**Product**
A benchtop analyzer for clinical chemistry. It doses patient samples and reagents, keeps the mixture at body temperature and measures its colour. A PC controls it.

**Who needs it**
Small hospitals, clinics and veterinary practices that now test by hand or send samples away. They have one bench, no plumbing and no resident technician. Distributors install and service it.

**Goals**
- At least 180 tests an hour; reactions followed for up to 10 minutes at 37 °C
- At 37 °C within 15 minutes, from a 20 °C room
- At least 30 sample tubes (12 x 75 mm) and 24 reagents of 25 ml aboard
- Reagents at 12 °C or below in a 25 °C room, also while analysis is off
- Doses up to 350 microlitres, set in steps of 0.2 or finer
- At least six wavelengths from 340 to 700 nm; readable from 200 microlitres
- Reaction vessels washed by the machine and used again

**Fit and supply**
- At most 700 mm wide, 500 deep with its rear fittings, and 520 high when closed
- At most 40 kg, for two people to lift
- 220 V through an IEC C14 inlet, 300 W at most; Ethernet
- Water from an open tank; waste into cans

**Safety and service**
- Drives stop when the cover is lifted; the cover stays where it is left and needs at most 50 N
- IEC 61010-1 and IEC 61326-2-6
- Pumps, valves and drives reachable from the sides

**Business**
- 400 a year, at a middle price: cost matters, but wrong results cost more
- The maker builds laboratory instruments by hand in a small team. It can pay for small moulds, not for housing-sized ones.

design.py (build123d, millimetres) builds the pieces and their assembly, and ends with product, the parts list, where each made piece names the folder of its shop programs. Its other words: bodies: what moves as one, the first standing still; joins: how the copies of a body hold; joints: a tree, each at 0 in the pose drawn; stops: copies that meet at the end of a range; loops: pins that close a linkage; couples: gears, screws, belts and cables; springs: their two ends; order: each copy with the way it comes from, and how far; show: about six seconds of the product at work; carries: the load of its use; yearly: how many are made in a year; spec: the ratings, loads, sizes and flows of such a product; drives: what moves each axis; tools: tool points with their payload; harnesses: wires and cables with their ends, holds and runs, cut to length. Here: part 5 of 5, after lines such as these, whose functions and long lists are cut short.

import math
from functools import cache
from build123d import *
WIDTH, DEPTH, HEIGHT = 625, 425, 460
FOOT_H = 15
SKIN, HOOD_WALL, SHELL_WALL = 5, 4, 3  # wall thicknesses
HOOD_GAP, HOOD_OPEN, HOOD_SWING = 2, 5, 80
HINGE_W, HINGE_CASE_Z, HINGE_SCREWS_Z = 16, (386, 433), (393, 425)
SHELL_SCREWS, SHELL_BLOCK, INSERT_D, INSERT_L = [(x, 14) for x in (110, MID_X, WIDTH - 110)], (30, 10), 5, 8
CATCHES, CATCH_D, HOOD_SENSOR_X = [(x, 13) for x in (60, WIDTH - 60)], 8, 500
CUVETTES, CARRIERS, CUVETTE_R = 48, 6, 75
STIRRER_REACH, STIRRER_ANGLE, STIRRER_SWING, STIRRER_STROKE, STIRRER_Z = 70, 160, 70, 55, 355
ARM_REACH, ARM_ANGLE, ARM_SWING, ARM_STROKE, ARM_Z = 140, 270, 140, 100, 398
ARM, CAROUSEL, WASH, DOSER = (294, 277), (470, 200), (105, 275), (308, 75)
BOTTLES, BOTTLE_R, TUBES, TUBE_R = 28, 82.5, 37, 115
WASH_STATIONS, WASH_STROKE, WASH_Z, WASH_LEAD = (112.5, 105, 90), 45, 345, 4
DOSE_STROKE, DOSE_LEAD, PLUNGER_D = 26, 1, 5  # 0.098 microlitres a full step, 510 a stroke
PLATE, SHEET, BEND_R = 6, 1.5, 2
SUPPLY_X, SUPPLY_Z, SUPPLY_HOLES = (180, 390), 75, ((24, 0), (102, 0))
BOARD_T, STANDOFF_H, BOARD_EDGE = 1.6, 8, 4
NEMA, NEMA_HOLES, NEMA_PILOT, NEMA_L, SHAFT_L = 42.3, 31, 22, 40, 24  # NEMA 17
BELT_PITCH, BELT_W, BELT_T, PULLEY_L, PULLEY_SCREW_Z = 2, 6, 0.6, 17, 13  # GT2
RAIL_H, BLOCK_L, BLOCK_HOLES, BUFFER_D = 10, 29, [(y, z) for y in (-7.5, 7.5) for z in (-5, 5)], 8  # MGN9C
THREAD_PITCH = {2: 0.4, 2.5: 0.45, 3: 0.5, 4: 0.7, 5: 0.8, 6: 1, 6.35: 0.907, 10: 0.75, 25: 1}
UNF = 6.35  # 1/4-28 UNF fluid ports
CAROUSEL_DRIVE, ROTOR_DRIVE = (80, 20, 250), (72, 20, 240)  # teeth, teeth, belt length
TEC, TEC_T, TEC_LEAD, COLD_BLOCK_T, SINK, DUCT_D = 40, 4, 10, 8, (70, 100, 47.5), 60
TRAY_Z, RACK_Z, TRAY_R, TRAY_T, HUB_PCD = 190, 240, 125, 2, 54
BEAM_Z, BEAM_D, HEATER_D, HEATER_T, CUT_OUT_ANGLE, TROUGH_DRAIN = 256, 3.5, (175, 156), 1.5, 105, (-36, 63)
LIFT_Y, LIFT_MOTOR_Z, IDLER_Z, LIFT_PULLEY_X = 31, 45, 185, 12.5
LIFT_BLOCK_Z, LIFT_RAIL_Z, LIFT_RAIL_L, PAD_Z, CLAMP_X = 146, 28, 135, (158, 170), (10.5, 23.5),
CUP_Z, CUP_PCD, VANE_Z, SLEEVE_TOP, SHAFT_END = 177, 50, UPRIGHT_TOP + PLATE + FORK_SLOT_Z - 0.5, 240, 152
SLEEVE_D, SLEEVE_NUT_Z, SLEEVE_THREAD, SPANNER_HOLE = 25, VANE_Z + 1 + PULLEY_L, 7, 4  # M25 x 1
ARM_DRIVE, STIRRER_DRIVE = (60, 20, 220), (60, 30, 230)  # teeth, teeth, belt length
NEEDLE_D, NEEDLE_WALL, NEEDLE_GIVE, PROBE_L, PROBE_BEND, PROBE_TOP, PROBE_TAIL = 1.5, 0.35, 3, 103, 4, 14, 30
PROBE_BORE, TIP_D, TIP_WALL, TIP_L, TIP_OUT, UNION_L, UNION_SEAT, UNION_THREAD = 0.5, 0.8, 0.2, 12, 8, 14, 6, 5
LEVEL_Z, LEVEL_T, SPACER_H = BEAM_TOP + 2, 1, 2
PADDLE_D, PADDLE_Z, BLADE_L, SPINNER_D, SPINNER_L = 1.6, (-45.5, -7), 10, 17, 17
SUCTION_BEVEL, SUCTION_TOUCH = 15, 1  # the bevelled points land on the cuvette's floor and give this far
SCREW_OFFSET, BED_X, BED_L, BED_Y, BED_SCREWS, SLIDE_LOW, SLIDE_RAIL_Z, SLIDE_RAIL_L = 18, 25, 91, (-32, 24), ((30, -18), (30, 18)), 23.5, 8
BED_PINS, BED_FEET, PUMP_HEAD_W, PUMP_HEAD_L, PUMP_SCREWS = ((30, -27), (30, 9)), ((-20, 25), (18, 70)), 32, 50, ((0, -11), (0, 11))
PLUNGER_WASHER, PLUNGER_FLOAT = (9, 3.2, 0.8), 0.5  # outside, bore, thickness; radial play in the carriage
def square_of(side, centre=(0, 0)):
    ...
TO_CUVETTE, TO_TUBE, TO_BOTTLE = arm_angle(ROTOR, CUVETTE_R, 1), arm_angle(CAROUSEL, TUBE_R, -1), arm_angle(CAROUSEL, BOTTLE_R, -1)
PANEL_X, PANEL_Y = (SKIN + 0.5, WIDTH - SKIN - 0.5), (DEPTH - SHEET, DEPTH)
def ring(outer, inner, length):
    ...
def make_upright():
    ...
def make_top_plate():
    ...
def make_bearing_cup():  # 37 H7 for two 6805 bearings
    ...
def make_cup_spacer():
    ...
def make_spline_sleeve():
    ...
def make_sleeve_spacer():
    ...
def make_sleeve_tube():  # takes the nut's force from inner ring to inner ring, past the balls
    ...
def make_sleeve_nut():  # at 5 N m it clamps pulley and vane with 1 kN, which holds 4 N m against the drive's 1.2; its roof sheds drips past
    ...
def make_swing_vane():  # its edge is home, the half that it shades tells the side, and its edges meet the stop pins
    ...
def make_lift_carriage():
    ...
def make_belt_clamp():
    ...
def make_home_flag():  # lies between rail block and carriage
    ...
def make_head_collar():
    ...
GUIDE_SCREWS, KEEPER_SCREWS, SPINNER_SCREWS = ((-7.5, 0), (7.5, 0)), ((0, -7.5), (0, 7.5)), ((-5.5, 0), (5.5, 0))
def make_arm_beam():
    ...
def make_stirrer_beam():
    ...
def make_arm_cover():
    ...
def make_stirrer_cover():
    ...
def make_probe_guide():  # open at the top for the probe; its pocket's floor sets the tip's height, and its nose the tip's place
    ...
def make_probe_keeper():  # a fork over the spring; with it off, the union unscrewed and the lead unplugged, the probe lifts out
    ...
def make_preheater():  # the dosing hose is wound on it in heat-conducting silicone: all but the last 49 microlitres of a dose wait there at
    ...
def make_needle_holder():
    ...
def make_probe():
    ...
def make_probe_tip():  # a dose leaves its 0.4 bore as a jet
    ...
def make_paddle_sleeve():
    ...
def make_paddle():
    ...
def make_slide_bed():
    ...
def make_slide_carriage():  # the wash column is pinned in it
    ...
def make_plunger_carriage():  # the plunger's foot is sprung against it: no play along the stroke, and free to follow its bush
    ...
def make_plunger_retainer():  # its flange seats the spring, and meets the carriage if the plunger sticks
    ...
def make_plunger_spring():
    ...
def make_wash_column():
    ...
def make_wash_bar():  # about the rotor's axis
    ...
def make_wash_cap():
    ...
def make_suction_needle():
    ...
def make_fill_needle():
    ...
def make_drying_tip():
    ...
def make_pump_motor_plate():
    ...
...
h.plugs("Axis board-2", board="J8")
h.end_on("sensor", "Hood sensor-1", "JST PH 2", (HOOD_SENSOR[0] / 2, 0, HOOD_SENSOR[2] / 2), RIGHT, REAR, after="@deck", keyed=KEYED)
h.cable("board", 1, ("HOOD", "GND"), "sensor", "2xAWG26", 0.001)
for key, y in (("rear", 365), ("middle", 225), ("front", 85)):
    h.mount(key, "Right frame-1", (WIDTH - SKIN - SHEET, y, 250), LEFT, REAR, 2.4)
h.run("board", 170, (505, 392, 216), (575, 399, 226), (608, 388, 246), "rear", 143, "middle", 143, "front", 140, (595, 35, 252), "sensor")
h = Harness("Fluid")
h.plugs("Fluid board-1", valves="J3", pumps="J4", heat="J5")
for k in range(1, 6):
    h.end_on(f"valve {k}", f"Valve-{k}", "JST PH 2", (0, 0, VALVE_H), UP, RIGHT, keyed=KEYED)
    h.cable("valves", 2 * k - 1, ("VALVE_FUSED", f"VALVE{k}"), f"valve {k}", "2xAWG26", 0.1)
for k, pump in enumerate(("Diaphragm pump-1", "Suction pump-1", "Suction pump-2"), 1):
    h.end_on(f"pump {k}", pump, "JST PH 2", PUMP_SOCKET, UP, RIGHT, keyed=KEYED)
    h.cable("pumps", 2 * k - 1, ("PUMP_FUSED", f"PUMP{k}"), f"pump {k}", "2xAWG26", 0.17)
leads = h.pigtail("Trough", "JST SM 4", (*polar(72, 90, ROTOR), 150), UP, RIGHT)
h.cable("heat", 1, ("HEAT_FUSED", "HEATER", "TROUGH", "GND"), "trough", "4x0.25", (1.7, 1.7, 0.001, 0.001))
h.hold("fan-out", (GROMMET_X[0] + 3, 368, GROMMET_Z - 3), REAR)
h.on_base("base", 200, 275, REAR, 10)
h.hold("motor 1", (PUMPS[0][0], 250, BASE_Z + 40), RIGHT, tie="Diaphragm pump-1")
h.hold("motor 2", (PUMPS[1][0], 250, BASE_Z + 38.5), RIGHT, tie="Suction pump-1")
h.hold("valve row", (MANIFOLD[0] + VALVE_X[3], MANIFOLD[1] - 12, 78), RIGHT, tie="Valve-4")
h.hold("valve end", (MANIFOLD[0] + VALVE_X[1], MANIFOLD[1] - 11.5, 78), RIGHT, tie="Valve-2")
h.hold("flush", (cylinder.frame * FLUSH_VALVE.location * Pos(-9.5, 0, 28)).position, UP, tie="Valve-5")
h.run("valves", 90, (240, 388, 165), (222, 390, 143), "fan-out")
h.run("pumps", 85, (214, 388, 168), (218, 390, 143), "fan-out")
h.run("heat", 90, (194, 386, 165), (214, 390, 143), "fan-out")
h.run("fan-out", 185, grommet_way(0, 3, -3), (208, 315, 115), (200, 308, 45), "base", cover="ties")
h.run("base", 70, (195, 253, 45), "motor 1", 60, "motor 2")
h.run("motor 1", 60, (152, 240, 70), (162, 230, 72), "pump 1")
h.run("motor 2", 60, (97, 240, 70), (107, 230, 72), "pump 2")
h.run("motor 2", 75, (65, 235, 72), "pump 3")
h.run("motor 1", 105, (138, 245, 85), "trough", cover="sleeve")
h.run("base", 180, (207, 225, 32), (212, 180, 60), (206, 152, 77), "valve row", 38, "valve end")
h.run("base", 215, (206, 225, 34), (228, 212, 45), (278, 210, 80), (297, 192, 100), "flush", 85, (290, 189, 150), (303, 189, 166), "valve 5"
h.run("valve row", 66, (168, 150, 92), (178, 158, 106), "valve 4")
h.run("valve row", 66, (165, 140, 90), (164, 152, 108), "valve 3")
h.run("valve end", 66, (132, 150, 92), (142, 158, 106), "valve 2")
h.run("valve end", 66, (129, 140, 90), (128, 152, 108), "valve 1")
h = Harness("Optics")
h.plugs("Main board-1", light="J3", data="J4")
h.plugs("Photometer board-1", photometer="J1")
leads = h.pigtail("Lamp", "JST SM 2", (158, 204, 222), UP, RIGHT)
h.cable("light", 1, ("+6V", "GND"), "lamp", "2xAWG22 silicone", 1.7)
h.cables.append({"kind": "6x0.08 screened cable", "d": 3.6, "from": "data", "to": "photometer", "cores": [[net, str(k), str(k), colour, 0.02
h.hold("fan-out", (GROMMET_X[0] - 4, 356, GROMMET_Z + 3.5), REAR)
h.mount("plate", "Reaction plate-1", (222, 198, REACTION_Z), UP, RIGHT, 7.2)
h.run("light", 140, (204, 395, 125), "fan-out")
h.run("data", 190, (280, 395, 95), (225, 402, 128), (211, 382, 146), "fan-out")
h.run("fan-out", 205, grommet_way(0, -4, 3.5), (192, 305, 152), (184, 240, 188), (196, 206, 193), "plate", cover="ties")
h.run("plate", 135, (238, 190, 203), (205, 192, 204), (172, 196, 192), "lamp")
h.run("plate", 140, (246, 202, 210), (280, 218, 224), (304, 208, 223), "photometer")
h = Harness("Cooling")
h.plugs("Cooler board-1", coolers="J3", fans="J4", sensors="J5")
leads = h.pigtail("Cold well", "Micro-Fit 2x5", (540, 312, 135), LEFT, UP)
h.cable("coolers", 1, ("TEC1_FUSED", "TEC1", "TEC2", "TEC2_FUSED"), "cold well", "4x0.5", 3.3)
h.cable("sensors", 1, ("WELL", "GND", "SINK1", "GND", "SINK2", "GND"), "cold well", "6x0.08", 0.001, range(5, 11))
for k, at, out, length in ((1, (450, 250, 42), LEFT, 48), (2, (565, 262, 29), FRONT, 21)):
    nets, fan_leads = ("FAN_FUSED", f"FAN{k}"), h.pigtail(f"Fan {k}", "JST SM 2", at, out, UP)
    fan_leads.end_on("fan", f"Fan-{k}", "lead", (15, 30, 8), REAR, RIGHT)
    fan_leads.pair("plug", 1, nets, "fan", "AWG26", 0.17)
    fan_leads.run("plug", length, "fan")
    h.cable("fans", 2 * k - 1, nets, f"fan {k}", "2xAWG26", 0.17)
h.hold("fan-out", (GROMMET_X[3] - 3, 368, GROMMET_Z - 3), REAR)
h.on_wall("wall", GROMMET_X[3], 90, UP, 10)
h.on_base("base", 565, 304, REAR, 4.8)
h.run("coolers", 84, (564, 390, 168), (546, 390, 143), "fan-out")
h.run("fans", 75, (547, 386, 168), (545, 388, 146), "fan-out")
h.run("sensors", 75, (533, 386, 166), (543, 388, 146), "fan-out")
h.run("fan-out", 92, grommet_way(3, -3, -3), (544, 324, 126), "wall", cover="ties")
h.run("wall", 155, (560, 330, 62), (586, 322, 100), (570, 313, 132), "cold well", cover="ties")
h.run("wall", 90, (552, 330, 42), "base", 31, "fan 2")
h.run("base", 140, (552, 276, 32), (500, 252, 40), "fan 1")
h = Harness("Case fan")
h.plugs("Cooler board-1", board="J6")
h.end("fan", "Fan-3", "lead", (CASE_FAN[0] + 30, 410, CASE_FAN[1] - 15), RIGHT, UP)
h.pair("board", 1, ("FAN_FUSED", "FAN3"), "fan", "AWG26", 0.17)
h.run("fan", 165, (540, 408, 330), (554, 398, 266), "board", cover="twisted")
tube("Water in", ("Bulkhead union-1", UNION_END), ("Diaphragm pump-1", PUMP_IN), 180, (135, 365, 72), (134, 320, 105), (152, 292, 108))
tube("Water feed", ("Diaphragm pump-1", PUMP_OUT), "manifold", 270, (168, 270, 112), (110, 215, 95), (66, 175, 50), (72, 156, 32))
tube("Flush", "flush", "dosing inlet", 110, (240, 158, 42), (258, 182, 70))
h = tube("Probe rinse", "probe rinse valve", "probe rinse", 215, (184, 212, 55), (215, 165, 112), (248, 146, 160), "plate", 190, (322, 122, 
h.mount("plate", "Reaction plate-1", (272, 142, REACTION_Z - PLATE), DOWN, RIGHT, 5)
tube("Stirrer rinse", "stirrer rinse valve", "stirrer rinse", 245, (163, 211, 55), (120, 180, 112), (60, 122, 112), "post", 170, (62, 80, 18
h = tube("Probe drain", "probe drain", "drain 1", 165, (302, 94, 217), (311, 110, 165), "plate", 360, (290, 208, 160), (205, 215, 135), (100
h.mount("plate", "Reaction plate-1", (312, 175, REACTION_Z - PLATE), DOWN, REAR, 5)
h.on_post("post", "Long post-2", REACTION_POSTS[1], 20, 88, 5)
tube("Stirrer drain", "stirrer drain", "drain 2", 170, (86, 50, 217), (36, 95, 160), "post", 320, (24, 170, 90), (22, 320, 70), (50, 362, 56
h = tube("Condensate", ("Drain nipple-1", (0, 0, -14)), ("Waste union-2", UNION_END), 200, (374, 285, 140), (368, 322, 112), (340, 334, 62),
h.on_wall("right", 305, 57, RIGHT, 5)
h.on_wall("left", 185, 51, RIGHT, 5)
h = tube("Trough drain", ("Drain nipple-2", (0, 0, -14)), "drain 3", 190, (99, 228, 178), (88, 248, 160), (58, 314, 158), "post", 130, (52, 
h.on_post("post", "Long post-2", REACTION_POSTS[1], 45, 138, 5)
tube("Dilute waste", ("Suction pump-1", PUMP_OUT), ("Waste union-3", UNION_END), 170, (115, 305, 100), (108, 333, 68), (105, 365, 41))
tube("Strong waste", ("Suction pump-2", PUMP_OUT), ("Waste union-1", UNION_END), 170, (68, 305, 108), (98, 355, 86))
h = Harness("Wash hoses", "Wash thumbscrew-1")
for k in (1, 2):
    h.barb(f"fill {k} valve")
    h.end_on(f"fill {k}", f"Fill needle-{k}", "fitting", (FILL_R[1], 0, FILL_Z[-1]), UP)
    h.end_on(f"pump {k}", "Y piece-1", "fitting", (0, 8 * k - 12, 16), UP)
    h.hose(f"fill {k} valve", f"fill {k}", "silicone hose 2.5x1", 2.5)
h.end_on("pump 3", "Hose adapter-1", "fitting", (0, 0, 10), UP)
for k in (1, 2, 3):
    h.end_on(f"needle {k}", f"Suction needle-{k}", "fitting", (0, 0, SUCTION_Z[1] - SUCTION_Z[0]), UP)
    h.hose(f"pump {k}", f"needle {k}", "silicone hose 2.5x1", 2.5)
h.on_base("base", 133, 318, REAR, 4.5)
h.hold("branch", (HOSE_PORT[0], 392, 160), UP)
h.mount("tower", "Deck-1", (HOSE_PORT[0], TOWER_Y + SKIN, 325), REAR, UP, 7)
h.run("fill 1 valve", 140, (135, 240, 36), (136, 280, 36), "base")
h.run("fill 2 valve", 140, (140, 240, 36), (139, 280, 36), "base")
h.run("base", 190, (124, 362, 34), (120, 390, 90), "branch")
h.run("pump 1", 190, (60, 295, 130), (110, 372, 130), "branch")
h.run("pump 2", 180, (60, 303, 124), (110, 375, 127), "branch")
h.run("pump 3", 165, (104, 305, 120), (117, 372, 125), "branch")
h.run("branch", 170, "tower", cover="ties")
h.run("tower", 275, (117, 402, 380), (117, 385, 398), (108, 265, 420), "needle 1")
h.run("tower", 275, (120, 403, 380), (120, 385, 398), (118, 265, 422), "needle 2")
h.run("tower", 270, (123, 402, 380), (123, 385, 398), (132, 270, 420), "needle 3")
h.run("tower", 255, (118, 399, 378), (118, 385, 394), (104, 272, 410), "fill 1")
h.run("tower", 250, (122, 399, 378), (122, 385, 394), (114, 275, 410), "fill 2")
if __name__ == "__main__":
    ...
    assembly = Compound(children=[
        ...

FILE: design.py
        *[at * make_upright() for at in PLACES["Upright"]],  # Upright
        *[at * make_top_plate() for at in PLACES["Top plate"]],  # Top plate
        *[at * make_bearing_cup() for at in PLACES["Bearing cup"]],  # Bearing cup
        *[at * make_cup_spacer() for at in PLACES["Cup spacer"]],  # Cup spacer
        *[at * make_spline_sleeve() for at in PLACES["Spline sleeve"]],  # Spline sleeve
        *[at * make_sleeve_spacer() for at in PLACES["Sleeve spacer"]],  # Sleeve spacer
        *[at * make_sleeve_tube() for at in PLACES["Sleeve tube"]],  # Sleeve tube
        *[at * make_sleeve_nut() for at in PLACES["Sleeve nut"]],  # Sleeve nut
        *[at * make_swing_vane() for at in PLACES["Swing vane"]],  # Swing vane
        *[at * make_lift_carriage() for at in PLACES["Lift carriage"]],  # Lift carriage
        *[at * make_belt_clamp() for at in PLACES["Belt clamp"]],  # Belt clamp
        *[at * make_home_flag() for at in PLACES["Home flag"]],  # Home flag
        *[at * make_balance_spring() for at in PLACES["Balance spring"]],  # Balance spring
        *[at * make_head_collar() for at in PLACES["Head collar"]],  # Head collar
        *[at * make_arm_beam() for at in PLACES["Arm beam"]],  # Arm beam
        *[at * make_stirrer_beam() for at in PLACES["Stirrer beam"]],  # Stirrer beam
        *[at * make_arm_cover() for at in PLACES["Arm cover"]],  # Arm cover
        *[at * make_stirrer_cover() for at in PLACES["Stirrer cover"]],  # Stirrer cover
        *[at * make_probe_guide() for at in PLACES["Probe guide"]],  # Probe guide
        *[at * make_probe_keeper() for at in PLACES["Probe keeper"]],  # Probe keeper
        *[at * make_needle_holder() for at in PLACES["Needle holder"]],  # Needle holder
        *[at * make_needle_spring() for at in PLACES["Needle spring"]],  # Needle spring
        *[at * make_probe() for at in PLACES["Probe"]],  # Probe
        *[at * make_probe_tip() for at in PLACES["Probe tip"]],  # Probe tip
        *[at * make_preheater() for at in PLACES["Preheater"]],  # Preheater
        *[at * make_paddle_sleeve() for at in PLACES["Paddle sleeve"]],  # Paddle sleeve
        *[at * make_paddle() for at in PLACES["Paddle"]],  # Paddle
        *[at * make_slide_bed() for at in PLACES["Slide bed"]],  # Slide bed
        *[at * make_slide_carriage() for at in PLACES["Slide carriage"]],  # Slide carriage
        *[at * make_plunger_carriage() for at in PLACES["Plunger carriage"]],  # Plunger carriage
        *[at * make_wash_column() for at in PLACES["Wash column"]],  # Wash column
        *[at * make_wash_bar() for at in PLACES["Wash bar"]],  # Wash bar
        *[at * make_wash_cap() for at in PLACES["Wash cap"]],  # Wash cap
        *[at * make_suction_needle() for at in PLACES["Suction needle"]],  # Suction needle
        *[at * make_fill_needle() for at in PLACES["Fill needle"]],  # Fill needle
        *[at * make_drying_tip() for at in PLACES["Drying tip"]],  # Drying tip
        *[at * make_pump_motor_plate() for at in PLACES["Pump motor plate"]],  # Pump motor plate
        *[at * make_pump_end_plate() for at in PLACES["Pump end plate"]],  # Pump end plate
        *[at * make_plunger() for at in PLACES["Plunger"]],  # Plunger
        *[at * make_plunger_bush() for at in PLACES["Plunger bush"]],  # Plunger bush
        *[at * make_plunger_spring() for at in PLACES["Plunger spring"]],  # Plunger spring
        *[at * make_plunger_retainer() for at in PLACES["Plunger retainer"]],  # Plunger retainer
        *[at * make_pump_head() for at in PLACES["Pump head"]],  # Pump head
        *[at * make_manifold() for at in PLACES["Manifold"]],  # Manifold
        *[at * make_drain_collector() for at in PLACES["Drain collector"]],  # Drain collector
        *[at * make_main_board() for at in PLACES["Main board"]],  # Main board
        *[at * make_axis_board() for at in PLACES["Axis board"]],  # Axis board
        *[at * make_fluid_board() for at in PLACES["Fluid board"]],  # Fluid board
        *[at * make_cooler_board() for at in PLACES["Cooler board"]],  # Cooler board
        *[at * make_photometer_board() for at in PLACES["Photometer board"]],  # Photometer board
        *[at * make_level_board() for at in PLACES["Level board"]],  # Level board
        *[at * cap_screw(2, 5) for at in PLACES["Screw M2x5"]],  # Screw M2x5
        *[at * cap_screw(2, 6) for at in PLACES["Screw M2x6"]],  # Screw M2x6
        *[at * cap_screw(2, 12) for at in PLACES["Screw M2x12"]],  # Screw M2x12
        *[at * cap_screw(2.5, 8) for at in PLACES["Screw M2.5x8"]],  # Screw M2.5x8
        *[at * cap_screw(3, 6) for at in PLACES["Screw M3x6"]],  # Screw M3x6
        *[at * cap_screw(3, 8) for at in PLACES["Screw M3x8"]],  # Screw M3x8
        *[at * cap_screw(3, 10) for at in PLACES["Screw M3x10"]],  # Screw M3x10
        *[at * cap_screw(3, 12) for at in PLACES["Screw M3x12"]],  # Screw M3x12
        *[at * cap_screw(3, 14) for at in PLACES["Screw M3x14"]],  # Screw M3x14
        *[at * cap_screw(3, 20) for at in PLACES["Screw M3x20"]],  # Screw M3x20
        *[at * cap_screw(4, 12) for at in PLACES["Screw M4x12"]],  # Screw M4x12
        *[at * cap_screw(4, 16) for at in PLACES["Screw M4x16"]],  # Screw M4x16
        *[at * cap_screw(4, 30) for at in PLACES["Screw M4x30"]],  # Screw M4x30
        *[at * cap_screw(4, 35) for at in PLACES["Screw M4x35"]],  # Screw M4x35
        *[at * cap_screw(5, 12) for at in PLACES["Screw M5x12"]],  # Screw M5x12
        *[at * cap_screw(5, 16) for at in PLACES["Screw M5x16"]],  # Screw M5x16
        *[at * button_screw(3, 10) for at in PLACES["Button screw M3x10"]],  # Button screw M3x10
        *[at * button_screw(4, 8) for at in PLACES["Button screw M4x8"]],  # Button screw M4x8
        *[at * button_screw(4, 10) for at in PLACES["Button screw M4x10"]],  # Button screw M4x10
        *[at * button_screw(4, 12) for at in PLACES["Button screw M4x12"]],  # Button screw M4x12
        *[at * button_screw(4, 16) for at in PLACES["Button screw M4x16"]],  # Button screw M4x16
        *[at * button_screw(6, 12) for at in PLACES["Button screw M6x12"]],  # Button screw M6x12
        *[at * countersunk_screw(4, 12) for at in PLACES["Deck screw"]],  # Deck screw
        *[at * set_screw(3, 6) for at in PLACES["Set screw M3x6"]],  # Set screw M3x6
        *[at * cone_set_screw() for at in PLACES["Cone set screw M4x5"]],  # Cone set screw M4x5
        *[at * set_screw(4, 8) for at in PLACES["Set screw M4x8"]],  # Set screw M4x8
        *[at * pan_screw(2.9, 9.5) for at in PLACES["Cover screw"]],  # Cover screw
        *[at * pan_screw(2, 4) for at in PLACES["Sleeve screw"]],  # Sleeve screw
        *[at * hex_nut(4, 7, 3.2) for at in PLACES["Nut M4"]],  # Nut M4
        *[at * washer_screw(3, 5, TOOTHED_T) for at in PLACES["Earthing screw M3x5"]],  # Earthing screw M3x5
        *[at * washer_screw(4, 8, TOOTHED_T) for at in PLACES["Earthing screw M4x8"]],  # Earthing screw M4x8
        *[at * washer_screw(4, 10, SEALING_T) for at in PLACES["Sealing screw M4x10"]],  # Sealing screw M4x10
        *[at * washer_screw(4, 12, SEALING_T) for at in PLACES["Sealing screw M4x12"]],  # Sealing screw M4x12
        *[at * disc_spring() for at in PLACES["Disc spring"]],  # Disc spring
        *[at * turned((2, -INSERT_L), (INSERT_D / 2, -INSERT_L), (INSERT_D / 2, 0), (2, 0)) for at in PLACES["Insert"]],  # Insert
        *[at * ring(CATCH_D, 0, SKIN) for at in PLACES["Catch magnet"]],  # Catch magnet
        *[at * hex_nut(4, 7, 3.2) for at in PLACES["Earth nut"]],  # Earth nut
        *[at * hex_nut(3, 5.5, 2.4) for at in PLACES["Nut M3"]],  # Nut M3
        *[at * ring(8, 4.3, 0.5) for at in PLACES["Toothed washer"]],  # Toothed washer
        *[at * ring(4, 0, 12) for at in PLACES["Earth stud"]],  # Earth stud
        *[at * hex_nut(10, 16, 5) for at in PLACES["Union nut"]],  # Union nut
        *[at * turned((2, -0.9), (2.7, -0.9), (2.7, 0), (3.95, 0), (3.95, 2), (2, 2)) for at in PLACES["Clinch nut"]],  # Clinch nut
        *[at * ring(4.2, 3, STANDOFF_H) for at in PLACES["Clinch standoff"]],  # Clinch standoff
        *[at * hex_standoff() for at in PLACES["Hex standoff"]],  # Hex standoff
        *[at * dowel(10) for at in PLACES["Dowel"]],  # Dowel
        *[at * dowel(20) for at in PLACES["Long dowel"]],  # Long dowel
        *[at * dowel(8) for at in PLACES["Carrier pin"]],  # Carrier pin
        *[at * e_clip() for at in PLACES["E-clip"]],  # E-clip
        *[at * ring(15, 5.3, 1.2) for at in PLACES["End washer"]],  # End washer
        *[at * ring(18, 6.4, 1.6) for at in PLACES["Rotor washer"]],  # Rotor washer
        *[at * ring(*PLUNGER_WASHER) for at in PLACES["Plunger washer"]],  # Plunger washer
        *[at * thumb_screw(4, 7, 10, 7) for at in PLACES["Carrier thumbscrew"]],  # Carrier thumbscrew
        *[at * thumb_screw(4, 6, 16, 8) for at in PLACES["Wash thumbscrew"]],  # Wash thumbscrew
        *[at * thumb_screw(6, 30, 24, 15) for at in PLACES["Hand screw"]],  # Hand screw
        *[at * turned((2, 0), (6, 0), (6, 7), (12, 11), (12, 16, 2), (0, 16), (0, 11), (2, 11)) for at in PLACES["Lid knob"]],  # Lid knob
        *[at * turned((0, -FOOT_H), (14, -FOOT_H, 2), (16, 0), (3, 0), (3, 6), (0, 6)) for at in PLACES["Foot"]],  # Foot
        *[at * ring(12, 0, HOOD_GAP) for at in PLACES["Hood pad"]],  # Hood pad
        *[at * turned((0, -6), (1.5, -6), (1.5, 0), (BUFFER_D / 2, 0), (BUFFER_D / 2, 6), (0, 6)) for at in PLACES["Buffer"]],  # Buffer
        *[at * turned((0, -5), (1.5, -5), (1.5, 0), (ANCHOR_R, 0), *[(ANCHOR_R - 0.6 * (not k), z + k) for z in (14, 24) for k in (-1, 0, 1)], (ANCHOR_R, 30), (0, 30)) for at in PLACES["Spring anchor"]],  # Spring anchor
        *[at * grommet(SHEET) for at in PLACES["Grommet"]],  # Grommet
        *[at * grommet(SKIN) for at in PLACES["Hose grommet"]],  # Hose grommet
        *[at * rinse_bush() for at in PLACES["Rinse well bush"]],  # Rinse well bush
        *[at * ring(28, 17.2, 8) for at in PLACES["Spindle bearing outer ring"]],  # Spindle bearing outer ring
        *[at * ring(17.1, 12, 8) for at in PLACES["Spindle bearing inner ring"]],  # Spindle bearing inner ring
        *[at * ring(37, 28.9, 7) for at in PLACES["Sleeve bearing outer ring"]],  # Sleeve bearing outer ring
        *[at * ring(28.8, 25, 7) for at in PLACES["Sleeve bearing inner ring"]],  # Sleeve bearing inner ring
        *[at * turned((6.1, -3.6), (10.5, -3.6), (10.5, -2.2), (9.5, -2.2), (9.5, -0.8), (8.3, 0.4), (7.1, -0.8), (7.1, -2.2), (6.1, -2.2)) for at in PLACES["Lift bearing outer ring"]],  # Lift bearing outer ring
        *[at * turned((6, 0), (7.86, 0), (8.3, 0.44), (8.74, 0), (10.4, 0), (10.4, 1.4), (6, 1.4)) for at in PLACES["Lift bearing inner ring"]],  # Lift bearing inner ring
        *[at * turned((8, 0), (12, 0), (12, 4), (11, 4), (11, 1), (9, 1), (8.6, 3), (8, 3)) for at in PLACES["Lip seal"]],  # Lip seal
        *[at * plunger_seal() for at in PLACES["Plunger seal"]],  # Plunger seal
        *[at * stepper_case() for at in PLACES["Stepper"]],  # Stepper
        *[at * stepper_rotor() for at in PLACES["Stepper rotor"]],  # Stepper rotor
        *[at * stepper_case() for at in PLACES["Wash stepper"]],  # Wash stepper
        *[at * stepper_rotor(True) for at in PLACES["Wash lead screw"]],  # Wash lead screw
        *[at * lead_nut() for at in PLACES["Wash nut"]],  # Wash nut
        *[at * stepper_case() for at in PLACES["Dosing stepper"]],  # Dosing stepper
        *[at * stepper_rotor(True) for at in PLACES["Dosing lead screw"]],  # Dosing lead screw
        *[at * lead_nut() for at in PLACES["Dosing nut"]],  # Dosing nut
        *[at * pulley(20, 5) for at in PLACES["Pulley 20"]],  # Pulley 20
        *[at * pulley(30, 5) for at in PLACES["Pulley 30"]],  # Pulley 30
        *[at * pulley(60, 25) for at in PLACES["Pulley 60"]],  # Pulley 60
        *[at * pulley(72, 12) for at in PLACES["Pulley 72"]],  # Pulley 72
        *[at * pulley(80, 12) for at in PLACES["Pulley 80"]],  # Pulley 80
        *[at * idler_stud() for at in PLACES["Idler stud"]],  # Idler stud
        *[at * idler_wheel() for at in PLACES["Idler wheel"]],  # Idler wheel
        *[at * belt(*CAROUSEL_DRIVE) for at in PLACES["Carousel belt"]],  # Carousel belt
        *[at * belt(*ROTOR_DRIVE) for at in PLACES["Rotor belt"]],  # Rotor belt
        *[at * belt(*ARM_DRIVE) for at in PLACES["Arm belt"]],  # Arm belt
        *[at * belt(*STIRRER_DRIVE) for at in PLACES["Stirrer belt"]],  # Stirrer belt
        *[at * belt(20, 20, 2 * (IDLER_Z - LIFT_MOTOR_Z) + 20 * BELT_PITCH) for at in PLACES["Lift belt"]],  # Lift belt
        *[at * guide_rail(LIFT_RAIL_L) for at in PLACES["Lift rail"]],  # Lift rail
        *[at * guide_block() for at in PLACES["Lift block"]],  # Lift block
        *[at * guide_rail(SLIDE_RAIL_L) for at in PLACES["Slide rail"]],  # Slide rail
        *[at * guide_block() for at in PLACES["Slide block"]],  # Slide block
        *[at * spline_nut() for at in PLACES["Arm spline nut"]],  # Arm spline nut
        *[at * spline_shaft(ARM_Z) for at in PLACES["Arm column"]],  # Arm column
        *[at * spline_nut() for at in PLACES["Stirrer spline nut"]],  # Stirrer spline nut
        *[at * spline_shaft(STIRRER_Z) for at in PLACES["Stirrer column"]],  # Stirrer column
        *[at * optical_fork() for at in PLACES["Optical fork"]],  # Optical fork
        *[at * slab(*HOOD_SENSOR) for at in PLACES["Hood sensor"]],  # Hood sensor
        *[at * paddle_motor() for at in PLACES["Paddle motor"]],  # Paddle motor
        *[at * turned((0, -10), (1, -10), (1, 4.05), (5, 4.05), (5, 11.95), (1, 11.95), (1, 13), (0, 13)) for at in PLACES["Paddle motor rotor"]],  # Paddle motor rotor
        *[at * fan() for at in PLACES["Fan"]],  # Fan
        *[at * fan_guard() for at in PLACES["Fan guard"]],  # Fan guard
        *[at * diaphragm_pump() for at in PLACES["Diaphragm pump"]],  # Diaphragm pump
        *[at * diaphragm_pump() for at in PLACES["Suction pump"]],  # Suction pump
        *[at * y_piece() for at in PLACES["Y piece"]],  # Y piece
        *[at * valve() for at in PLACES["Valve"]],  # Valve
        *[at * hose_barb(0.9) for at in PLACES["Fine barb"]],  # Fine barb
        *[at * turned((2, -8), (3.5, -8), (3.5, 2), (0.9, 3), (0.9, 10), (0.5, 10), (0.5, 0), (2, 0)) for at in PLACES["Hose adapter"]],  # Hose adapter
        *[at * hose_barb(1.7) for at in PLACES["Hose barb"]],  # Hose barb
        *[at * hose_barb(1.7) for at in PLACES["Non-return barb"]],  # Non-return barb
        *[at * ferrule_nut() for at in PLACES["Ferrule nut"]],  # Ferrule nut
        *[at * probe_nut() for at in PLACES["Probe nut"]],  # Probe nut
        *[at * probe_union() for at in PLACES["Probe union"]],  # Probe union
        *[at * bulkhead_union() for at in PLACES["Bulkhead union"]],  # Bulkhead union
        *[at * bulkhead_union() for at in PLACES["Waste union"]],  # Waste union
        *[at * power_supply() for at in PLACES["Supply 24 V"]],  # Supply 24 V
        *[at * power_supply() for at in PLACES["Supply 12 V"]],  # Supply 12 V
        *[at * mains_inlet() for at in PLACES["Mains inlet"]],  # Mains inlet
        *[at * rocker_switch() for at in PLACES["Rocker switch"]],  # Rocker switch
        *[at * slab(TEC, TEC, TEC_T) for at in PLACES["Peltier module"]],  # Peltier module
        *[at * slab(8, 6, 4) for at in PLACES["Thermistor"]],  # Thermistor
        *[at * ring(2, 0, 6) for at in PLACES["Bead thermistor"]],  # Bead thermistor
        *[at * ring(*HEATER_D, HEATER_T) for at in PLACES["Foil heater"]],  # Foil heater
        *[at * ring(6, 0, 12) for at in PLACES["Heater cartridge"]],  # Heater cartridge
        *[at * turned((0, -11), (8, -11), (8, 0), (2, 0), (2, 6), (0, 6)) for at in PLACES["Thermal cut-out"]],  # Thermal cut-out
        *[at * slab(15, 7, 4) for at in PLACES["Sink cut-out"]],  # Sink cut-out
        *[at * halogen_lamp() for at in PLACES["Halogen lamp"]],  # Halogen lamp
        *[at * turned((0, 0), (4, 0), (4, 1), (1.9, 2, 7), (0, 2)) for at in PLACES["Lens"]],  # Lens
        *[at * slab(8, 8, 8) for at in PLACES["Beam splitter"]],  # Beam splitter
        *[at * ring(7, 0, 2) for at in PLACES["Filter"]],  # Filter
        *[at * hinge_case() for at in PLACES["Hinge fixed leaf"]],  # Hinge fixed leaf
        *[at * hinge_gooseneck() for at in PLACES["Hinge moving leaf"]],  # Hinge moving leaf
        *[at * tie_mount() for at in PLACES["Tie mount"]],  # Tie mount
        *[at * ring(4, 2.2, SPACER_H) for at in PLACES["Board spacer"]],  # Board spacer
        *[at * turned((0, 0), (6, 0, 5.9), (6, 75), (5.1, 75), (5.1, 0.9, 5), (0, 0.9)) for at in PLACES["Sample tube"]],  # Sample tube
        *[at * bnc_socket() for at in PLACES["BNC socket"]],  # BNC socket
        *[at * ring(6, 3.8, 8) for at in PLACES["Arm cable bush"]],  # Arm cable bush
        *[at * ring(6, 2.2, 8) for at in PLACES["Stirrer cable bush"]],  # Stirrer cable bush
    ])

AL, AL5052, GALV, DC01, POM = "aluminium 6061-T6", "aluminium 5052-H32", "galvanised steel DX51D", "steel DC01", "acetal (POM)"
SS303, SS304, SS316, BEARING_STEEL = "stainless steel 303", "stainless steel 304", "stainless steel 316", "bearing steel 100Cr6"
ALU, INOX, STEEL, ZINC, ANODISED, PAINT = "aluminium", "stainless steel", "steel", "zinc steel", "black anodised", "white paint"
WHITE, BLACK, BLUE, DARK, RUBBER = "#f0f1f6 plastic", "black plastic", "#2585c4 plastic", "dark grey foam", "black rubber"
STEPPER = "stepper motor NEMA 17 x 40, 1.8 deg, 0.4 N m, 1.2 A"
WASH_STEPPER = f"stepper motor NEMA 17 x 40, 1.2 A, with lead screw Tr6 x {WASH_LEAD} and nut"
DOSING_STEPPER = f"stepper motor NEMA 17 x 40, 1.2 A, with lead screw Tr6 x {DOSE_LEAD} and anti-backlash nut"
SPINNER = "coreless DC motor 17 x 17, 5 V, 2 mN m rated at 0.62 A, 5.3 mN m at stall, 14000 rpm free"  # pulsed down to 2000 rpm
LIFT_BEARING, IDLER = "stainless thrust ball bearing F12-21M, 12 x 21 x 5", "idler GT2, 20 teeth, ball bearings on an M5 stud"
HINGE = "concealed gooseneck torque hinge 3 N m, with a stop at 80 degrees"


def made(folder, material, finish, **words):
    return {"folder": folder, "material": material, "finish": finish, **words}


def bought(name, material=None, finish=None, grams=None, threads=None, **words):
    return {k: v for k, v in dict(bought=name, material=material, finish=finish, grams=grams, threads=threads, **words).items() if v}


def thread(d, spot, start, end, male=False):
    return {"male": male, "d": d, "pitch": THREAD_PITCH[d], "from": [*spot, start], "to": [*spot, end]}


def sems(d, length, washer, t, grams):
    return bought(f"button-head SEMS screw M{d} x {length} with captive {washer} washer", SS304, INOX, grams, [thread(d, (0, 0), 0, t - length, True)])


def hub_thread(bore):
    return [{**thread(3 if bore == 5 else 4, (0, 0), 0, 0), "from": [hub_r(bore), 0, PULLEY_SCREW_Z], "to": [bore / 2, 0, PULLEY_SCREW_Z]}]


NEMA_THREADS = [thread(3, s, 0, -5.5) for s in square_of(NEMA_HOLES)]
CUVETTE_STEP = 360 / CUVETTES

product = {
    "name": "Benchtop clinical chemistry analyzer",
    "yearly": 400,
    "pieces": {
        "Base": made("base", AL, ALU),
        "Shell": made("shell", "ABS V0", WHITE),
        "Left cheek": made("left_cheek", "ABS V0", WHITE),
        "Right cheek": made("right_cheek", "ABS V0", WHITE),
        "Deck": made("deck", "ABS V0", WHITE),
        "Hood": made("hood", "ABS V0", WHITE),
        "Window": made("window", "acrylic", "#2038b8 clear plastic"),
        "Deck ledge": made("deck_ledge", "ABS", WHITE),
        "Hinge plate": made("hinge_plate", AL, ALU),
        "Shell block": made("shell_block", "ABS", WHITE),
        "Cheek hook": made("cheek_hook", "ABS V0", WHITE),
        "Hood catch": made("hood_catch", "ABS", WHITE),
        "Deck collar": made("deck_collar", "ABS", WHITE),
        "Lid": made("lid", "ABS", WHITE),
        "Left frame": made("left_frame", GALV, ZINC),
        "Right frame": made("right_frame", GALV, ZINC),
        "Splash wall": made("splash_wall", GALV, ZINC),
        "Port rail": made("port_rail", GALV, ZINC),
        "Rear cover": made("rear_cover", DC01, PAINT),
        "Hinge beam": made("hinge_beam", DC01, PAINT),
        "Short post": made("short_post", AL, ALU),
        "Long post": made("long_post", AL, ALU),
        "Insulating post": made("insulating_post", POM, WHITE),
        "Locating post": made("locating_post", POM, WHITE),
        "Spindle housing": made("spindle_housing", AL, ALU),
        "Spindle": made("spindle", SS303, INOX),
        "Carousel spindle": made("carousel_spindle", SS303, INOX),
        "Bearing tube": made("bearing_tube", AL, ALU),
        "Inner tube": made("inner_tube", AL, ALU),
        "Spindle spacer": made("spindle_spacer", AL, ALU),
        "Carousel code disc": made("carousel_code_disc", SS304, INOX),
        "Rotor code disc": made("rotor_code_disc", SS304, INOX),
        "Reagent plate": made("reagent_plate", AL, ALU),
        "Cold well": made("cold_well", "aluminium 1050-H14", ALU),
        "Well collar": made("well_collar", "ABS", WHITE),
        "Well jacket": made("well_jacket", "foam", DARK),
        "Well mat": made("well_mat", "foam", DARK),
        "Drain nipple": made("drain_nipple", "ABS", WHITE),
        "Cold block": made("cold_block", AL, ALU),
        "Heat sink": made("heat_sink", "aluminium 6063-T6", ALU),
        "Duct": made("duct", "aluminium 6063-T6", ALU),
        "Carousel hub": made("carousel_hub", POM, BLACK),
        "Carousel floor": made("carousel_floor", AL5052, ALU),
        "Carousel rack": made("carousel_rack", AL5052, ALU),
        "Bottle": made("bottle", "HDPE", WHITE),
        "Reaction plate": made("reaction_plate", AL, ALU),
        "Trough": made("trough", AL, ANODISED),
        "Trough jacket": made("trough_jacket", "foam", DARK),
        "Trough mat": made("trough_mat", "foam", DARK),
        "Rotor disc": made("rotor_disc", AL, ALU),
        "Carrier": made("carrier", "ABS", BLACK),
        "Cuvette": made("cuvette", "acrylic", "clear"),
        "Lamp block": made("lamp_block", AL, ANODISED),
        "Lens tube": made("lens_tube", AL, ANODISED),
        "Detector block": made("detector_block", AL, ANODISED),
        "Filter plate": made("filter_plate", AL, ANODISED),
        "Rinse well": made("rinse_well", POM, WHITE),
        "Upright": made("upright", AL, ALU),
        "Top plate": made("top_plate", AL, ALU),
        "Bearing cup": made("bearing_cup", AL, ALU),
        "Cup spacer": made("cup_spacer", AL, ALU),
        "Spline sleeve": made("spline_sleeve", SS303, INOX, threads=[thread(SLEEVE_D, (0, 0), SLEEVE_TOP - CUP_Z, SLEEVE_TOP - CUP_Z - SLEEVE_THREAD, True)]),
        "Sleeve spacer": made("sleeve_spacer", AL, ALU),
        "Sleeve tube": made("sleeve_tube", AL, ALU),
        "Sleeve nut": made("sleeve_nut", AL, ALU, threads=[thread(SLEEVE_D, (0, 0), 0, SLEEVE_THREAD)]),
        "Swing vane": made("swing_vane", SS304, INOX),
        "Lift carriage": made("lift_carriage", AL, ALU),
        "Belt clamp": made("belt_clamp", AL5052, ALU),
        "Home flag": made("home_flag", SS304, INOX),
        "Balance spring": made("balance_spring", SS304, INOX),
        "Head collar": made("head_collar", AL, ALU),
        "Arm beam": made("arm_beam", AL, ALU),
        "Stirrer beam": made("stirrer_beam", AL, ALU),
        "Arm cover": made("arm_cover", "ABS", BLUE),
        "Stirrer cover": made("stirrer_cover", "ABS", BLUE),
        "Probe guide": made("probe_guide", POM, WHITE),
        "Probe keeper": made("probe_keeper", SS304, INOX),
        "Needle holder": made("needle_holder", "ABS", BLACK),
        "Needle spring": made("needle_spring", SS304, INOX),
        "Probe": made("probe", SS316, INOX),
        "Probe tip": made("probe_tip", SS316, INOX),
        "Preheater": made("preheater", AL, ALU),
        "Paddle sleeve": made("paddle_sleeve", SS303, INOX),
        "Paddle": made("paddle", SS316, INOX),
        "Slide bed": made("slide_bed", AL, ALU),
        "Slide carriage": made("slide_carriage", AL, ALU),
        "Plunger carriage": made("plunger_carriage", AL, ALU),
        "Wash column": made("wash_column", SS303, INOX),
        "Wash bar": made("wash_bar", AL, ANODISED),
        "Wash cap": made("wash_cap", AL, ANODISED),
        "Suction needle": made("suction_needle", SS316, INOX),
        "Fill needle": made("fill_needle", SS316, INOX),
        "Drying tip": made("drying_tip", "ABS", WHITE),
        "Pump motor plate": made("pump_motor_plate", AL, ALU),
        "Pump end plate": made("pump_end_plate", AL, ALU),
        "Plunger": made("plunger", SS316, INOX),
        "Plunger bush": made("plunger_bush", POM, WHITE),
        "Plunger spring": made("plunger_spring", SS304, INOX),
        "Plunger retainer": made("plunger_retainer", SS303, INOX),
        "Pump head": made("pump_head", "acrylic", "clear"),
        "Manifold": made("manifold", "acrylic", "clear"),
        "Drain collector": made("drain_collector", POM, WHITE),
        "Main board": made("main_board", "FR4", "green plastic"),
        "Axis board": made("axis_board", "FR4", "green plastic"),
        "Fluid board": made("fluid_board", "FR4", "green plastic"),
        "Cooler board": made("cooler_board", "FR4", "green plastic"),
        "Photometer board": made("photometer_board", "FR4", "green plastic"),
        "Level board": made("level_board", "FR4", "green plastic"),
        "Screw M2x5": bought("ISO4762 M2x5"),
        "Screw M2x6": bought("ISO4762 M2x6"),
        "Screw M2x12": bought("ISO4762 M2x12", SS304, INOX),
        "Screw M2.5x8": bought("ISO4762 M2.5x8"),
        "Screw M3x6": bought("ISO4762 M3x6"),
        "Screw M3x8": bought("ISO4762 M3x8"),
        "Screw M3x10": bought("ISO4762 M3x10"),
        "Screw M3x12": bought("ISO4762 M3x12"),
        "Screw M3x14": bought("ISO4762 M3x14"),
        "Screw M3x20": bought("ISO4762 M3x20"),
        "Screw M4x12": bought("ISO4762 M4x12"),
        "Screw M4x16": bought("ISO4762 M4x16"),
        "Screw M4x30": bought("ISO4762 M4x30"),
        "Screw M4x35": bought("ISO4762 M4x35"),
        "Screw M5x12": bought("ISO4762 M5x12"),
        "Screw M5x16": bought("ISO4762 M5x16"),
        "Button screw M3x10": bought("ISO7380 M3x10", SS304, INOX),
        "Button screw M4x8": bought("ISO7380 M4x8", SS304, INOX),

        "Button screw M4x10": bought("ISO7380 M4x10", SS304, INOX),
        "Button screw M4x12": bought("ISO7380 M4x12", SS304, INOX),
        "Button screw M4x16": bought("ISO7380 M4x16", SS304, INOX),
        "Button screw M6x12": bought("ISO7380 M6x12", SS304, INOX),
        "Deck screw": bought("ISO10642 M4x12", SS304, PAINT),
        "Set screw M3x6": bought("ISO4026 M3x6", finish="blackened steel"),
        "Cone set screw M4x5": bought("set screw with cone point ISO 4027 M4 x 5", "steel", "blackened steel", 0.3, [thread(4, (0, 0), 0, -3.2, True)]),
        "Set screw M4x8": bought("ISO4026 M4x8", finish="blackened steel"),
        "Cover screw": bought("TAPPING 2.9x9.5"),
        "Sleeve screw": bought("ISO7045 M2x4", SS304, INOX),
        "Nut M4": bought("ISO4032 M4"),
        "Earthing screw M3x5": sems(3, 5, "toothed lock", TOOTHED_T, 0.5),
        "Earthing screw M4x8": sems(4, 8, "toothed lock", TOOTHED_T, 1.3),
        "Sealing screw M4x10": sems(4, 10, "bonded sealing", SEALING_T, 1.6),
        "Sealing screw M4x12": sems(4, 12, "bonded sealing", SEALING_T, 1.8),
        "Disc spring": bought("disc spring washer DIN 2093, 10 x 4.2 x 0.6, 0.85 high when free", "stainless spring steel 301", INOX, 0.3),
        "Insert": bought("INSERT M4x8"),
        "Catch magnet": bought("neodymium disc magnet 8 x 5, N42, 6 N between two at 2 mm", "steel", "nickel", 1.9),
        "Earth nut": bought("ISO4032 M4"),
        "Nut M3": bought("ISO4032 M3"),
        "Toothed washer": bought("toothed lock washer DIN 6797 A 4.3", "spring steel", ZINC, 0.1),
        "Earth stud": bought("STUD M4x12"),
        "Union nut": bought("ISO4035 M10x0.75", SS304, INOX),
        "Clinch nut": bought("CLINCH M4"),
        "Clinch standoff": bought("STANDOFF M3x8"),
        "Hex standoff": bought("hexagon standoff M3 x 10, male and female", "brass C360", "brass", 2, [thread(3, (0, 0), 0, -5, True), thread(3, (0, 0), 10, 3)]),
        "Dowel": bought("ISO2338 3x10"),
        "Long dowel": bought("ISO2338 3x20", SS304, INOX),
        "Carrier pin": bought("ISO2338 3x8", SS304, INOX),
        "E-clip": bought("DIN6799 9", SS304, INOX),
        "End washer": bought("large washer ISO 7093 M5", SS304, INOX, 1.5),
        "Rotor washer": bought("large washer ISO 7093 M6", SS304, INOX, 2.8),
        "Plunger washer": bought("large washer ISO 7093 M3", SS304, INOX, 0.35),
        "Carrier thumbscrew": bought("knurled thumb screw M4 x 7", SS304, INOX, 5, [thread(4, (0, 0), 0, -7, True)]),
        "Wash thumbscrew": bought("knurled thumb screw M4 x 6", SS304, INOX, 13, [thread(4, (0, 0), 0, -6, True)]),
        "Hand screw": bought("knurled thumb screw M6 x 30, plastic head", SS304, BLACK, 16, [thread(6, (0, 0), 0, -30, True)]),
        "Lid knob": bought("mushroom knob 24, M4 bush", "PA6", BLACK, 6, [thread(4, (0, 0), 0, 11)]),
        "Foot": bought("rubber foot 32 x 15 with M6 x 6 stud", "rubber", RUBBER, 22, [thread(6, (0, 0), 0, 6, True)]),
        "Hood pad": bought("self-adhesive rubber bumper 12 x 2", "silicone", WHITE, 0.1),
        "Buffer": bought("rubber buffer 8 x 6 with M3 stud", "rubber", RUBBER, 1, [thread(3, (0, 0), 0, -6, True)]),
        "Spring anchor": bought("grooved spring anchor post 4 x 30, M3", SS304, INOX, 3, [thread(3, (0, 0), 0, -5, True)]),
        "Grommet": bought("rubber grommet for a 25 hole, panel 1.5", "rubber", RUBBER, 3),
        "Hose grommet": bought("rubber grommet for a 25 hole, panel 5", "rubber", "light grey rubber", 4),
        "Rinse well bush": bought("flanged EPDM bush for a 26 hole and a 22 tube, panel 5", "rubber EPDM", WHITE, 1.5),
        "Spindle bearing outer ring": bought("BEARING 6001"),
        "Spindle bearing inner ring": bought("BEARING 6001"),
        "Sleeve bearing outer ring": bought("BEARING 6805"),
        "Sleeve bearing inner ring": bought("BEARING 6805"),
        "Lift bearing outer ring": bought(LIFT_BEARING, "stainless steel 420", STEEL, 4),
        "Lift bearing inner ring": bought(LIFT_BEARING, "stainless steel 420", STEEL, 3),
        "Lip seal": bought("shaft seal 16 x 24 x 4", "rubber NBR", RUBBER, 2),
        "Plunger seal": bought("flanged spring-energised PTFE lip seal 5 x 8 x 3, silicone filled", "PTFE", WHITE, 0.3),
        "Stepper": bought(STEPPER, "steel", "black paint", 220, NEMA_THREADS),
        "Stepper rotor": bought(STEPPER, "steel", STEEL, 60),
        "Wash stepper": bought(WASH_STEPPER, "steel", "black paint", 220, NEMA_THREADS),
        "Wash lead screw": bought(WASH_STEPPER, SS303, INOX, 75),
        "Wash nut": bought(WASH_STEPPER, POM, BLACK, 2),
        "Dosing stepper": bought(DOSING_STEPPER, "steel", "black paint", 220, NEMA_THREADS),
        "Dosing lead screw": bought(DOSING_STEPPER, SS303, INOX, 75),
        "Dosing nut": bought(DOSING_STEPPER, POM, BLACK, 2),
        "Pulley 20": bought("timing pulley GT2, 20 teeth, bore 5", AL, ALU, 6, hub_thread(5)),
        "Pulley 30": bought("timing pulley GT2, 30 teeth, bore 5", AL, ALU, 10, hub_thread(5)),
        "Pulley 60": bought("timing pulley GT2, 60 teeth, bore 25", AL, ALU, 26, hub_thread(25)),
        "Pulley 72": bought("timing pulley GT2, 72 teeth, bore 12", AL, ALU, 46, hub_thread(12)),
        "Pulley 80": bought("timing pulley GT2, 80 teeth, bore 12", AL, ALU, 55, hub_thread(12)),
        "Idler stud": bought(IDLER, SS304, STEEL, 7, [thread(5, (0, 0), IDLER_REACH, IDLER_REACH + 8, True)]),
        "Idler wheel": bought(IDLER, AL, ALU, 4),
        "Carousel belt": bought("timing belt 250-2GT-6", "rubber CR", RUBBER, 2),
        "Rotor belt": bought("timing belt 240-2GT-6", "rubber CR", RUBBER, 2),
        "Arm belt": bought("timing belt 220-2GT-6", "rubber CR", RUBBER, 2),
        "Stirrer belt": bought("timing belt 230-2GT-6", "rubber CR", RUBBER, 2),
        "Lift belt": bought("timing belt 320-2GT-6", "rubber CR", RUBBER, 3),
        "Lift rail": bought("linear guide MGN9C x 135", "stainless steel 420", STEEL, 50),
        "Lift block": bought("linear guide MGN9C x 135", "stainless steel 420", STEEL, 16, [thread(3, s, RAIL_H, RAIL_H - 3) for s in BLOCK_HOLES]),
        "Slide rail": bought("linear guide MGN9C x 75", "stainless steel 420", STEEL, 28),
        "Slide block": bought("linear guide MGN9C x 75", "stainless steel 420", STEEL, 16, [thread(3, s, RAIL_H, RAIL_H - 3) for s in BLOCK_HOLES]),
        "Arm spline nut": bought("hollow ball spline 12 x 248, black chrome, with end wipers and clip grooves", BEARING_STEEL, STEEL, 55),
        "Arm column": bought("hollow ball spline 12 x 248, black chrome, with end wipers and clip grooves", BEARING_STEEL, "blackened steel", 155),
        "Stirrer spline nut": bought("hollow ball spline 12 x 205, black chrome, with end wipers and clip grooves", BEARING_STEEL, STEEL, 55),
        "Stirrer column": bought("hollow ball spline 12 x 205, black chrome, with end wipers and clip grooves", BEARING_STEEL, "blackened steel", 128),
        "Optical fork": bought("slotted optical sensor 5 V, 5 mm slot, L type, with JST ZH socket", "PBT-GF30", BLACK, 3),
        "Hood sensor": bought("reed proximity sensor, normally open, 10 to 15 AT, with JST PH socket", "PBT-GF30", BLACK, 2),
        "Paddle motor": bought(SPINNER, "steel", STEEL, 15, [thread(2, s, 0, 3) for s in SPINNER_SCREWS]),
        "Paddle motor rotor": bought(SPINNER, "steel", STEEL, 3),
        "Fan": bought("fan 60 x 25, 12 V 2 W", "PBT-GF30", BLACK, 60),
        "Fan guard": bought("wire finger guard for a 60 fan", "steel", "chrome", 9),
        "Diaphragm pump": bought("diaphragm liquid pump 24 V 4 W, 200 ml/min, with built-in bypass valve set to 0.8 bar, on a rubber mount", "PP", "dark grey plastic", 180),
        "Suction pump": bought("diaphragm vacuum pump for air and liquid 24 V 4 W, 3 l/min, on a rubber mount", "PP", "dark grey plastic", 180),
        "Y piece": bought("push-on Y connector 4 to 1.8", "silicone", WHITE, 1),
        "Valve": bought("2-way solenoid valve 24 V 2.5 W, manifold mount with gasket and JST PH socket", "PPS-GF40", "dark grey plastic", 55),
        "Fine barb": bought("hose fitting 1/4-28 UNF with face seal, for 1 to 1.5 bore", "PP", WHITE, 0.4, [thread(UNF, (0, 0), 0, -5, True)]),
        "Hose adapter": bought("push-on hose adapter 4 to 1.8", "silicone", WHITE, 0.4),
        "Hose barb": bought("hose fitting 1/4-28 UNF with face seal, for 3 bore", "PP", WHITE, 0.5, [thread(UNF, (0, 0), 0, -5, True)]),
        "Non-return barb": bought("hose fitting 1/4-28 UNF with face seal and duckbill non-return insert, opening at 3 mbar, for 3 bore", "PP", WHITE, 0.6, [thread(UNF, (0, 0), 0, -5, True)]),
        "Ferrule nut": bought("flangeless nut and ferrule 1/4-28 UNF for 1.6 tube", "PPS-GF40", "#d8ccb0 plastic", 0.8, [thread(UNF, (0, 0), 2, -5.5, True)]),
        "Probe nut": bought("male nut M4 with swaged ferrule for 1.5 tube", SS316, INOX, 0.8, [thread(4, (0, 0), -0.5, UNION_THREAD - 1, True)]),
        "Probe union": bought("zero-volume union, M4 port to a ferrule for 1.6 tube", "PPS-GF40", "#d8ccb0 plastic", 0.8, [thread(4, (0, 0), 0, UNION_THREAD)]),
        "Bulkhead union": bought("bulkhead hose union M10 x 0.75 with strainer", "PP", WHITE, 2, [thread(10, (0, 0), 0, -10, True)]),
        "Waste union": bought("bulkhead hose union M10 x 0.75, full bore", "PP", WHITE, 2, [thread(10, (0, 0), 0, -10, True)]),
        "Supply 24 V": bought("enclosed power supply 220 V to 24 V 150 W, LRS-150-24, with terminal cover", AL5052, ALU, 480, [thread(3, s, 0, 3.5) for s in SUPPLY_HOLES]),
        "Supply 12 V": bought("enclosed power supply 220 V to 12 V 150 W, LRS-150-12, with terminal cover", AL5052, ALU, 480, [thread(3, s, 0, 3.5) for s in SUPPLY_HOLES]),
        "Mains inlet": bought("IEC C14 inlet with filter and two 5 x 20 fuses T4 A, 250 V", "PA6 V0", BLACK, 60),
        "Rocker switch": bought("snap-in rocker switch 250 V 6 A", "PA6 V0", BLACK, 5),
        "Peltier module": bought("thermoelectric cooler TEC1-12704, 12 V 40 W", "ceramic", WHITE, 22),
        "Thermistor": bought("NTC thermistor 10 k in a bonding block, with leads", AL, BLACK, 1),
        "Bead thermistor": bought("NTC thermistor 10 k in a 2 x 6 sleeve, with leads", SS304, INOX, 0.1),
        "Foil heater": bought("self-adhesive silicone foil heater 24 V 40 W", "silicone", "#c8502a rubber", 14),
        "Heater cartridge": bought("PTC heater cartridge 6 x 12, 24 V 10 W, self-limiting at 60 C, with leads", SS304, INOX, 1.5),
        "Thermal cut-out": bought("thermal cut-out 55 C, 5 A, M4 stud, with leads", "bakelite", BLACK, 5, [thread(4, (0, 0), 0, 6, True)]),
        "Sink cut-out": bought("flat bimetal thermal cut-out 70 C, 5 A, with leads", "PBT-GF30", WHITE, 2),
        "Halogen lamp": bought("prefocused halogen lamp 6 V 10 W with flange and leads", "glass", WHITE, 6),
        "Lens": bought("quartz lens 8, plano-convex", "glass", "clear", 0.2),
        "Beam splitter": bought("dichroic beam splitter cube 8, quartz", "glass", "clear", 1.1),
        "Filter": bought("interference filter 7 x 2; one each of 340, 405, 450, 510, 546, 578, 630 and 700 nm", "glass", "#7040c0 clear plastic", 0.2),
        "Hinge fixed leaf": bought(HINGE, "zinc", "nickel", 76, [{**thread(4, (0, 0), 0, 0), "from": [0, PANEL_Y[0], z], "to": [0, PANEL_Y[0] - 7, z]} for z in HINGE_SCREWS_Z]),
        "Hinge moving leaf": bought(HINGE, "zinc", "nickel", 74),
        "Tie mount": bought("self-adhesive cable tie mount 19 x 19", "PA6", WHITE, 0.7),
        "Board spacer": bought("nylon spacer 4 x 2.2 x 2", "PA6", WHITE, 0.02),
        "Sample tube": bought("sample tube 12 x 75", "PS", "clear", 2.4),
        "BNC socket": bought("BNC socket, right-angle, for a board", "zinc", "chrome", 12),
        "Arm cable bush": bought("split cable bush 6 x 3.8", "silicone", WHITE, 0.1),
        "Stirrer cable bush": bought("split cable bush 6 x 2.2", "silicone", WHITE, 0.1),
    },

    "bodies": BODIES, "joins": JOINS, "joints": JOINTS, "stops": STOPS, "loops": LOOPS, "couples": COUPLES,
    "springs": SPRINGS, "drives": DRIVES, "harnesses": HARNESSES, "order": machine.steps,
    "tools": [{"on": "Probe tip-1", "at": arm.point(ARM_REACH, 0, -PROBE_L), "payload_kg": 0.00035},
              {"on": "Paddle-1", "at": stirrer.point(STIRRER_REACH, 0, PADDLE_Z[0]), "payload_kg": 0},
              {"on": "Carousel floor-1", "at": machine.point(*CAROUSEL, TRAY_Z), "payload_kg": 1.2}],
    "carries": [{"on": ["Carousel floor-1"], "newtons": 12}],
    "show": [
        {"move": {"hood": 70}, "seconds": 1.2},
        {"move": {"carousel": 7 * 360 / BOTTLES, "arm swing": round(TO_BOTTLE - ARM_ANGLE, 2), "stirrer swing": STIRRER_SWING / 2}, "seconds": 0.7},
        {"move": {"arm lift": -90, "wash lift": SUCTION_TOUCH - WASH_STROKE, "stirrer lift": -STIRRER_STROKE}, "seconds": 0.8},
        {"move": {"dosing plunger": -10, "wash lift": -WASH_STROKE, **{f"{name} give": SUCTION_TOUCH for name in needles}}, "seconds": 1},
        {"move": {"arm lift": 0, "wash lift": 0, "stirrer lift": 0, **{f"{name} give": 0 for name in needles}}, "seconds": 0.8},
        {"move": {"arm swing": round(TO_CUVETTE - ARM_ANGLE, 2), "rotor": -12 * CUVETTE_STEP, "stirrer swing": 0}, "seconds": 0.6},
        {"move": {"arm lift": -35}, "seconds": 0.3},
        {"move": {"dosing plunger": 0}, "seconds": 1},
        {"move": {"arm lift": 0}, "seconds": 0.3},
        {"move": {"arm swing": 0, "rotor": -24 * CUVETTE_STEP}, "seconds": 0.6},
        {"move": {"stirrer lift": -STIRRER_STROKE, "arm lift": -40}, "seconds": 0.5},
        {"move": {"paddle spin": 1080}, "seconds": 0.5},
        {"move": {"stirrer lift": 0, "arm lift": 0}, "seconds": 0.5}],
    "spec": {"grams": 36000, "size": [None, WIDTH, None], "volts": 220, "watts": 300, "hot": {"Foil heater-1": 50, "Heater cartridge-1": 60, "Preheater-1": 42},  # they bring trough and reagent to 37 C
             "flows": [{"of": "water", "bar": 1, "in": cylinder.point(*Vector(PUMP_INLET) + (0, 10, 0)), "out": cylinder.point(*PUMP_OUTLET, PUMP_HEAD_L + 10)}]},
}
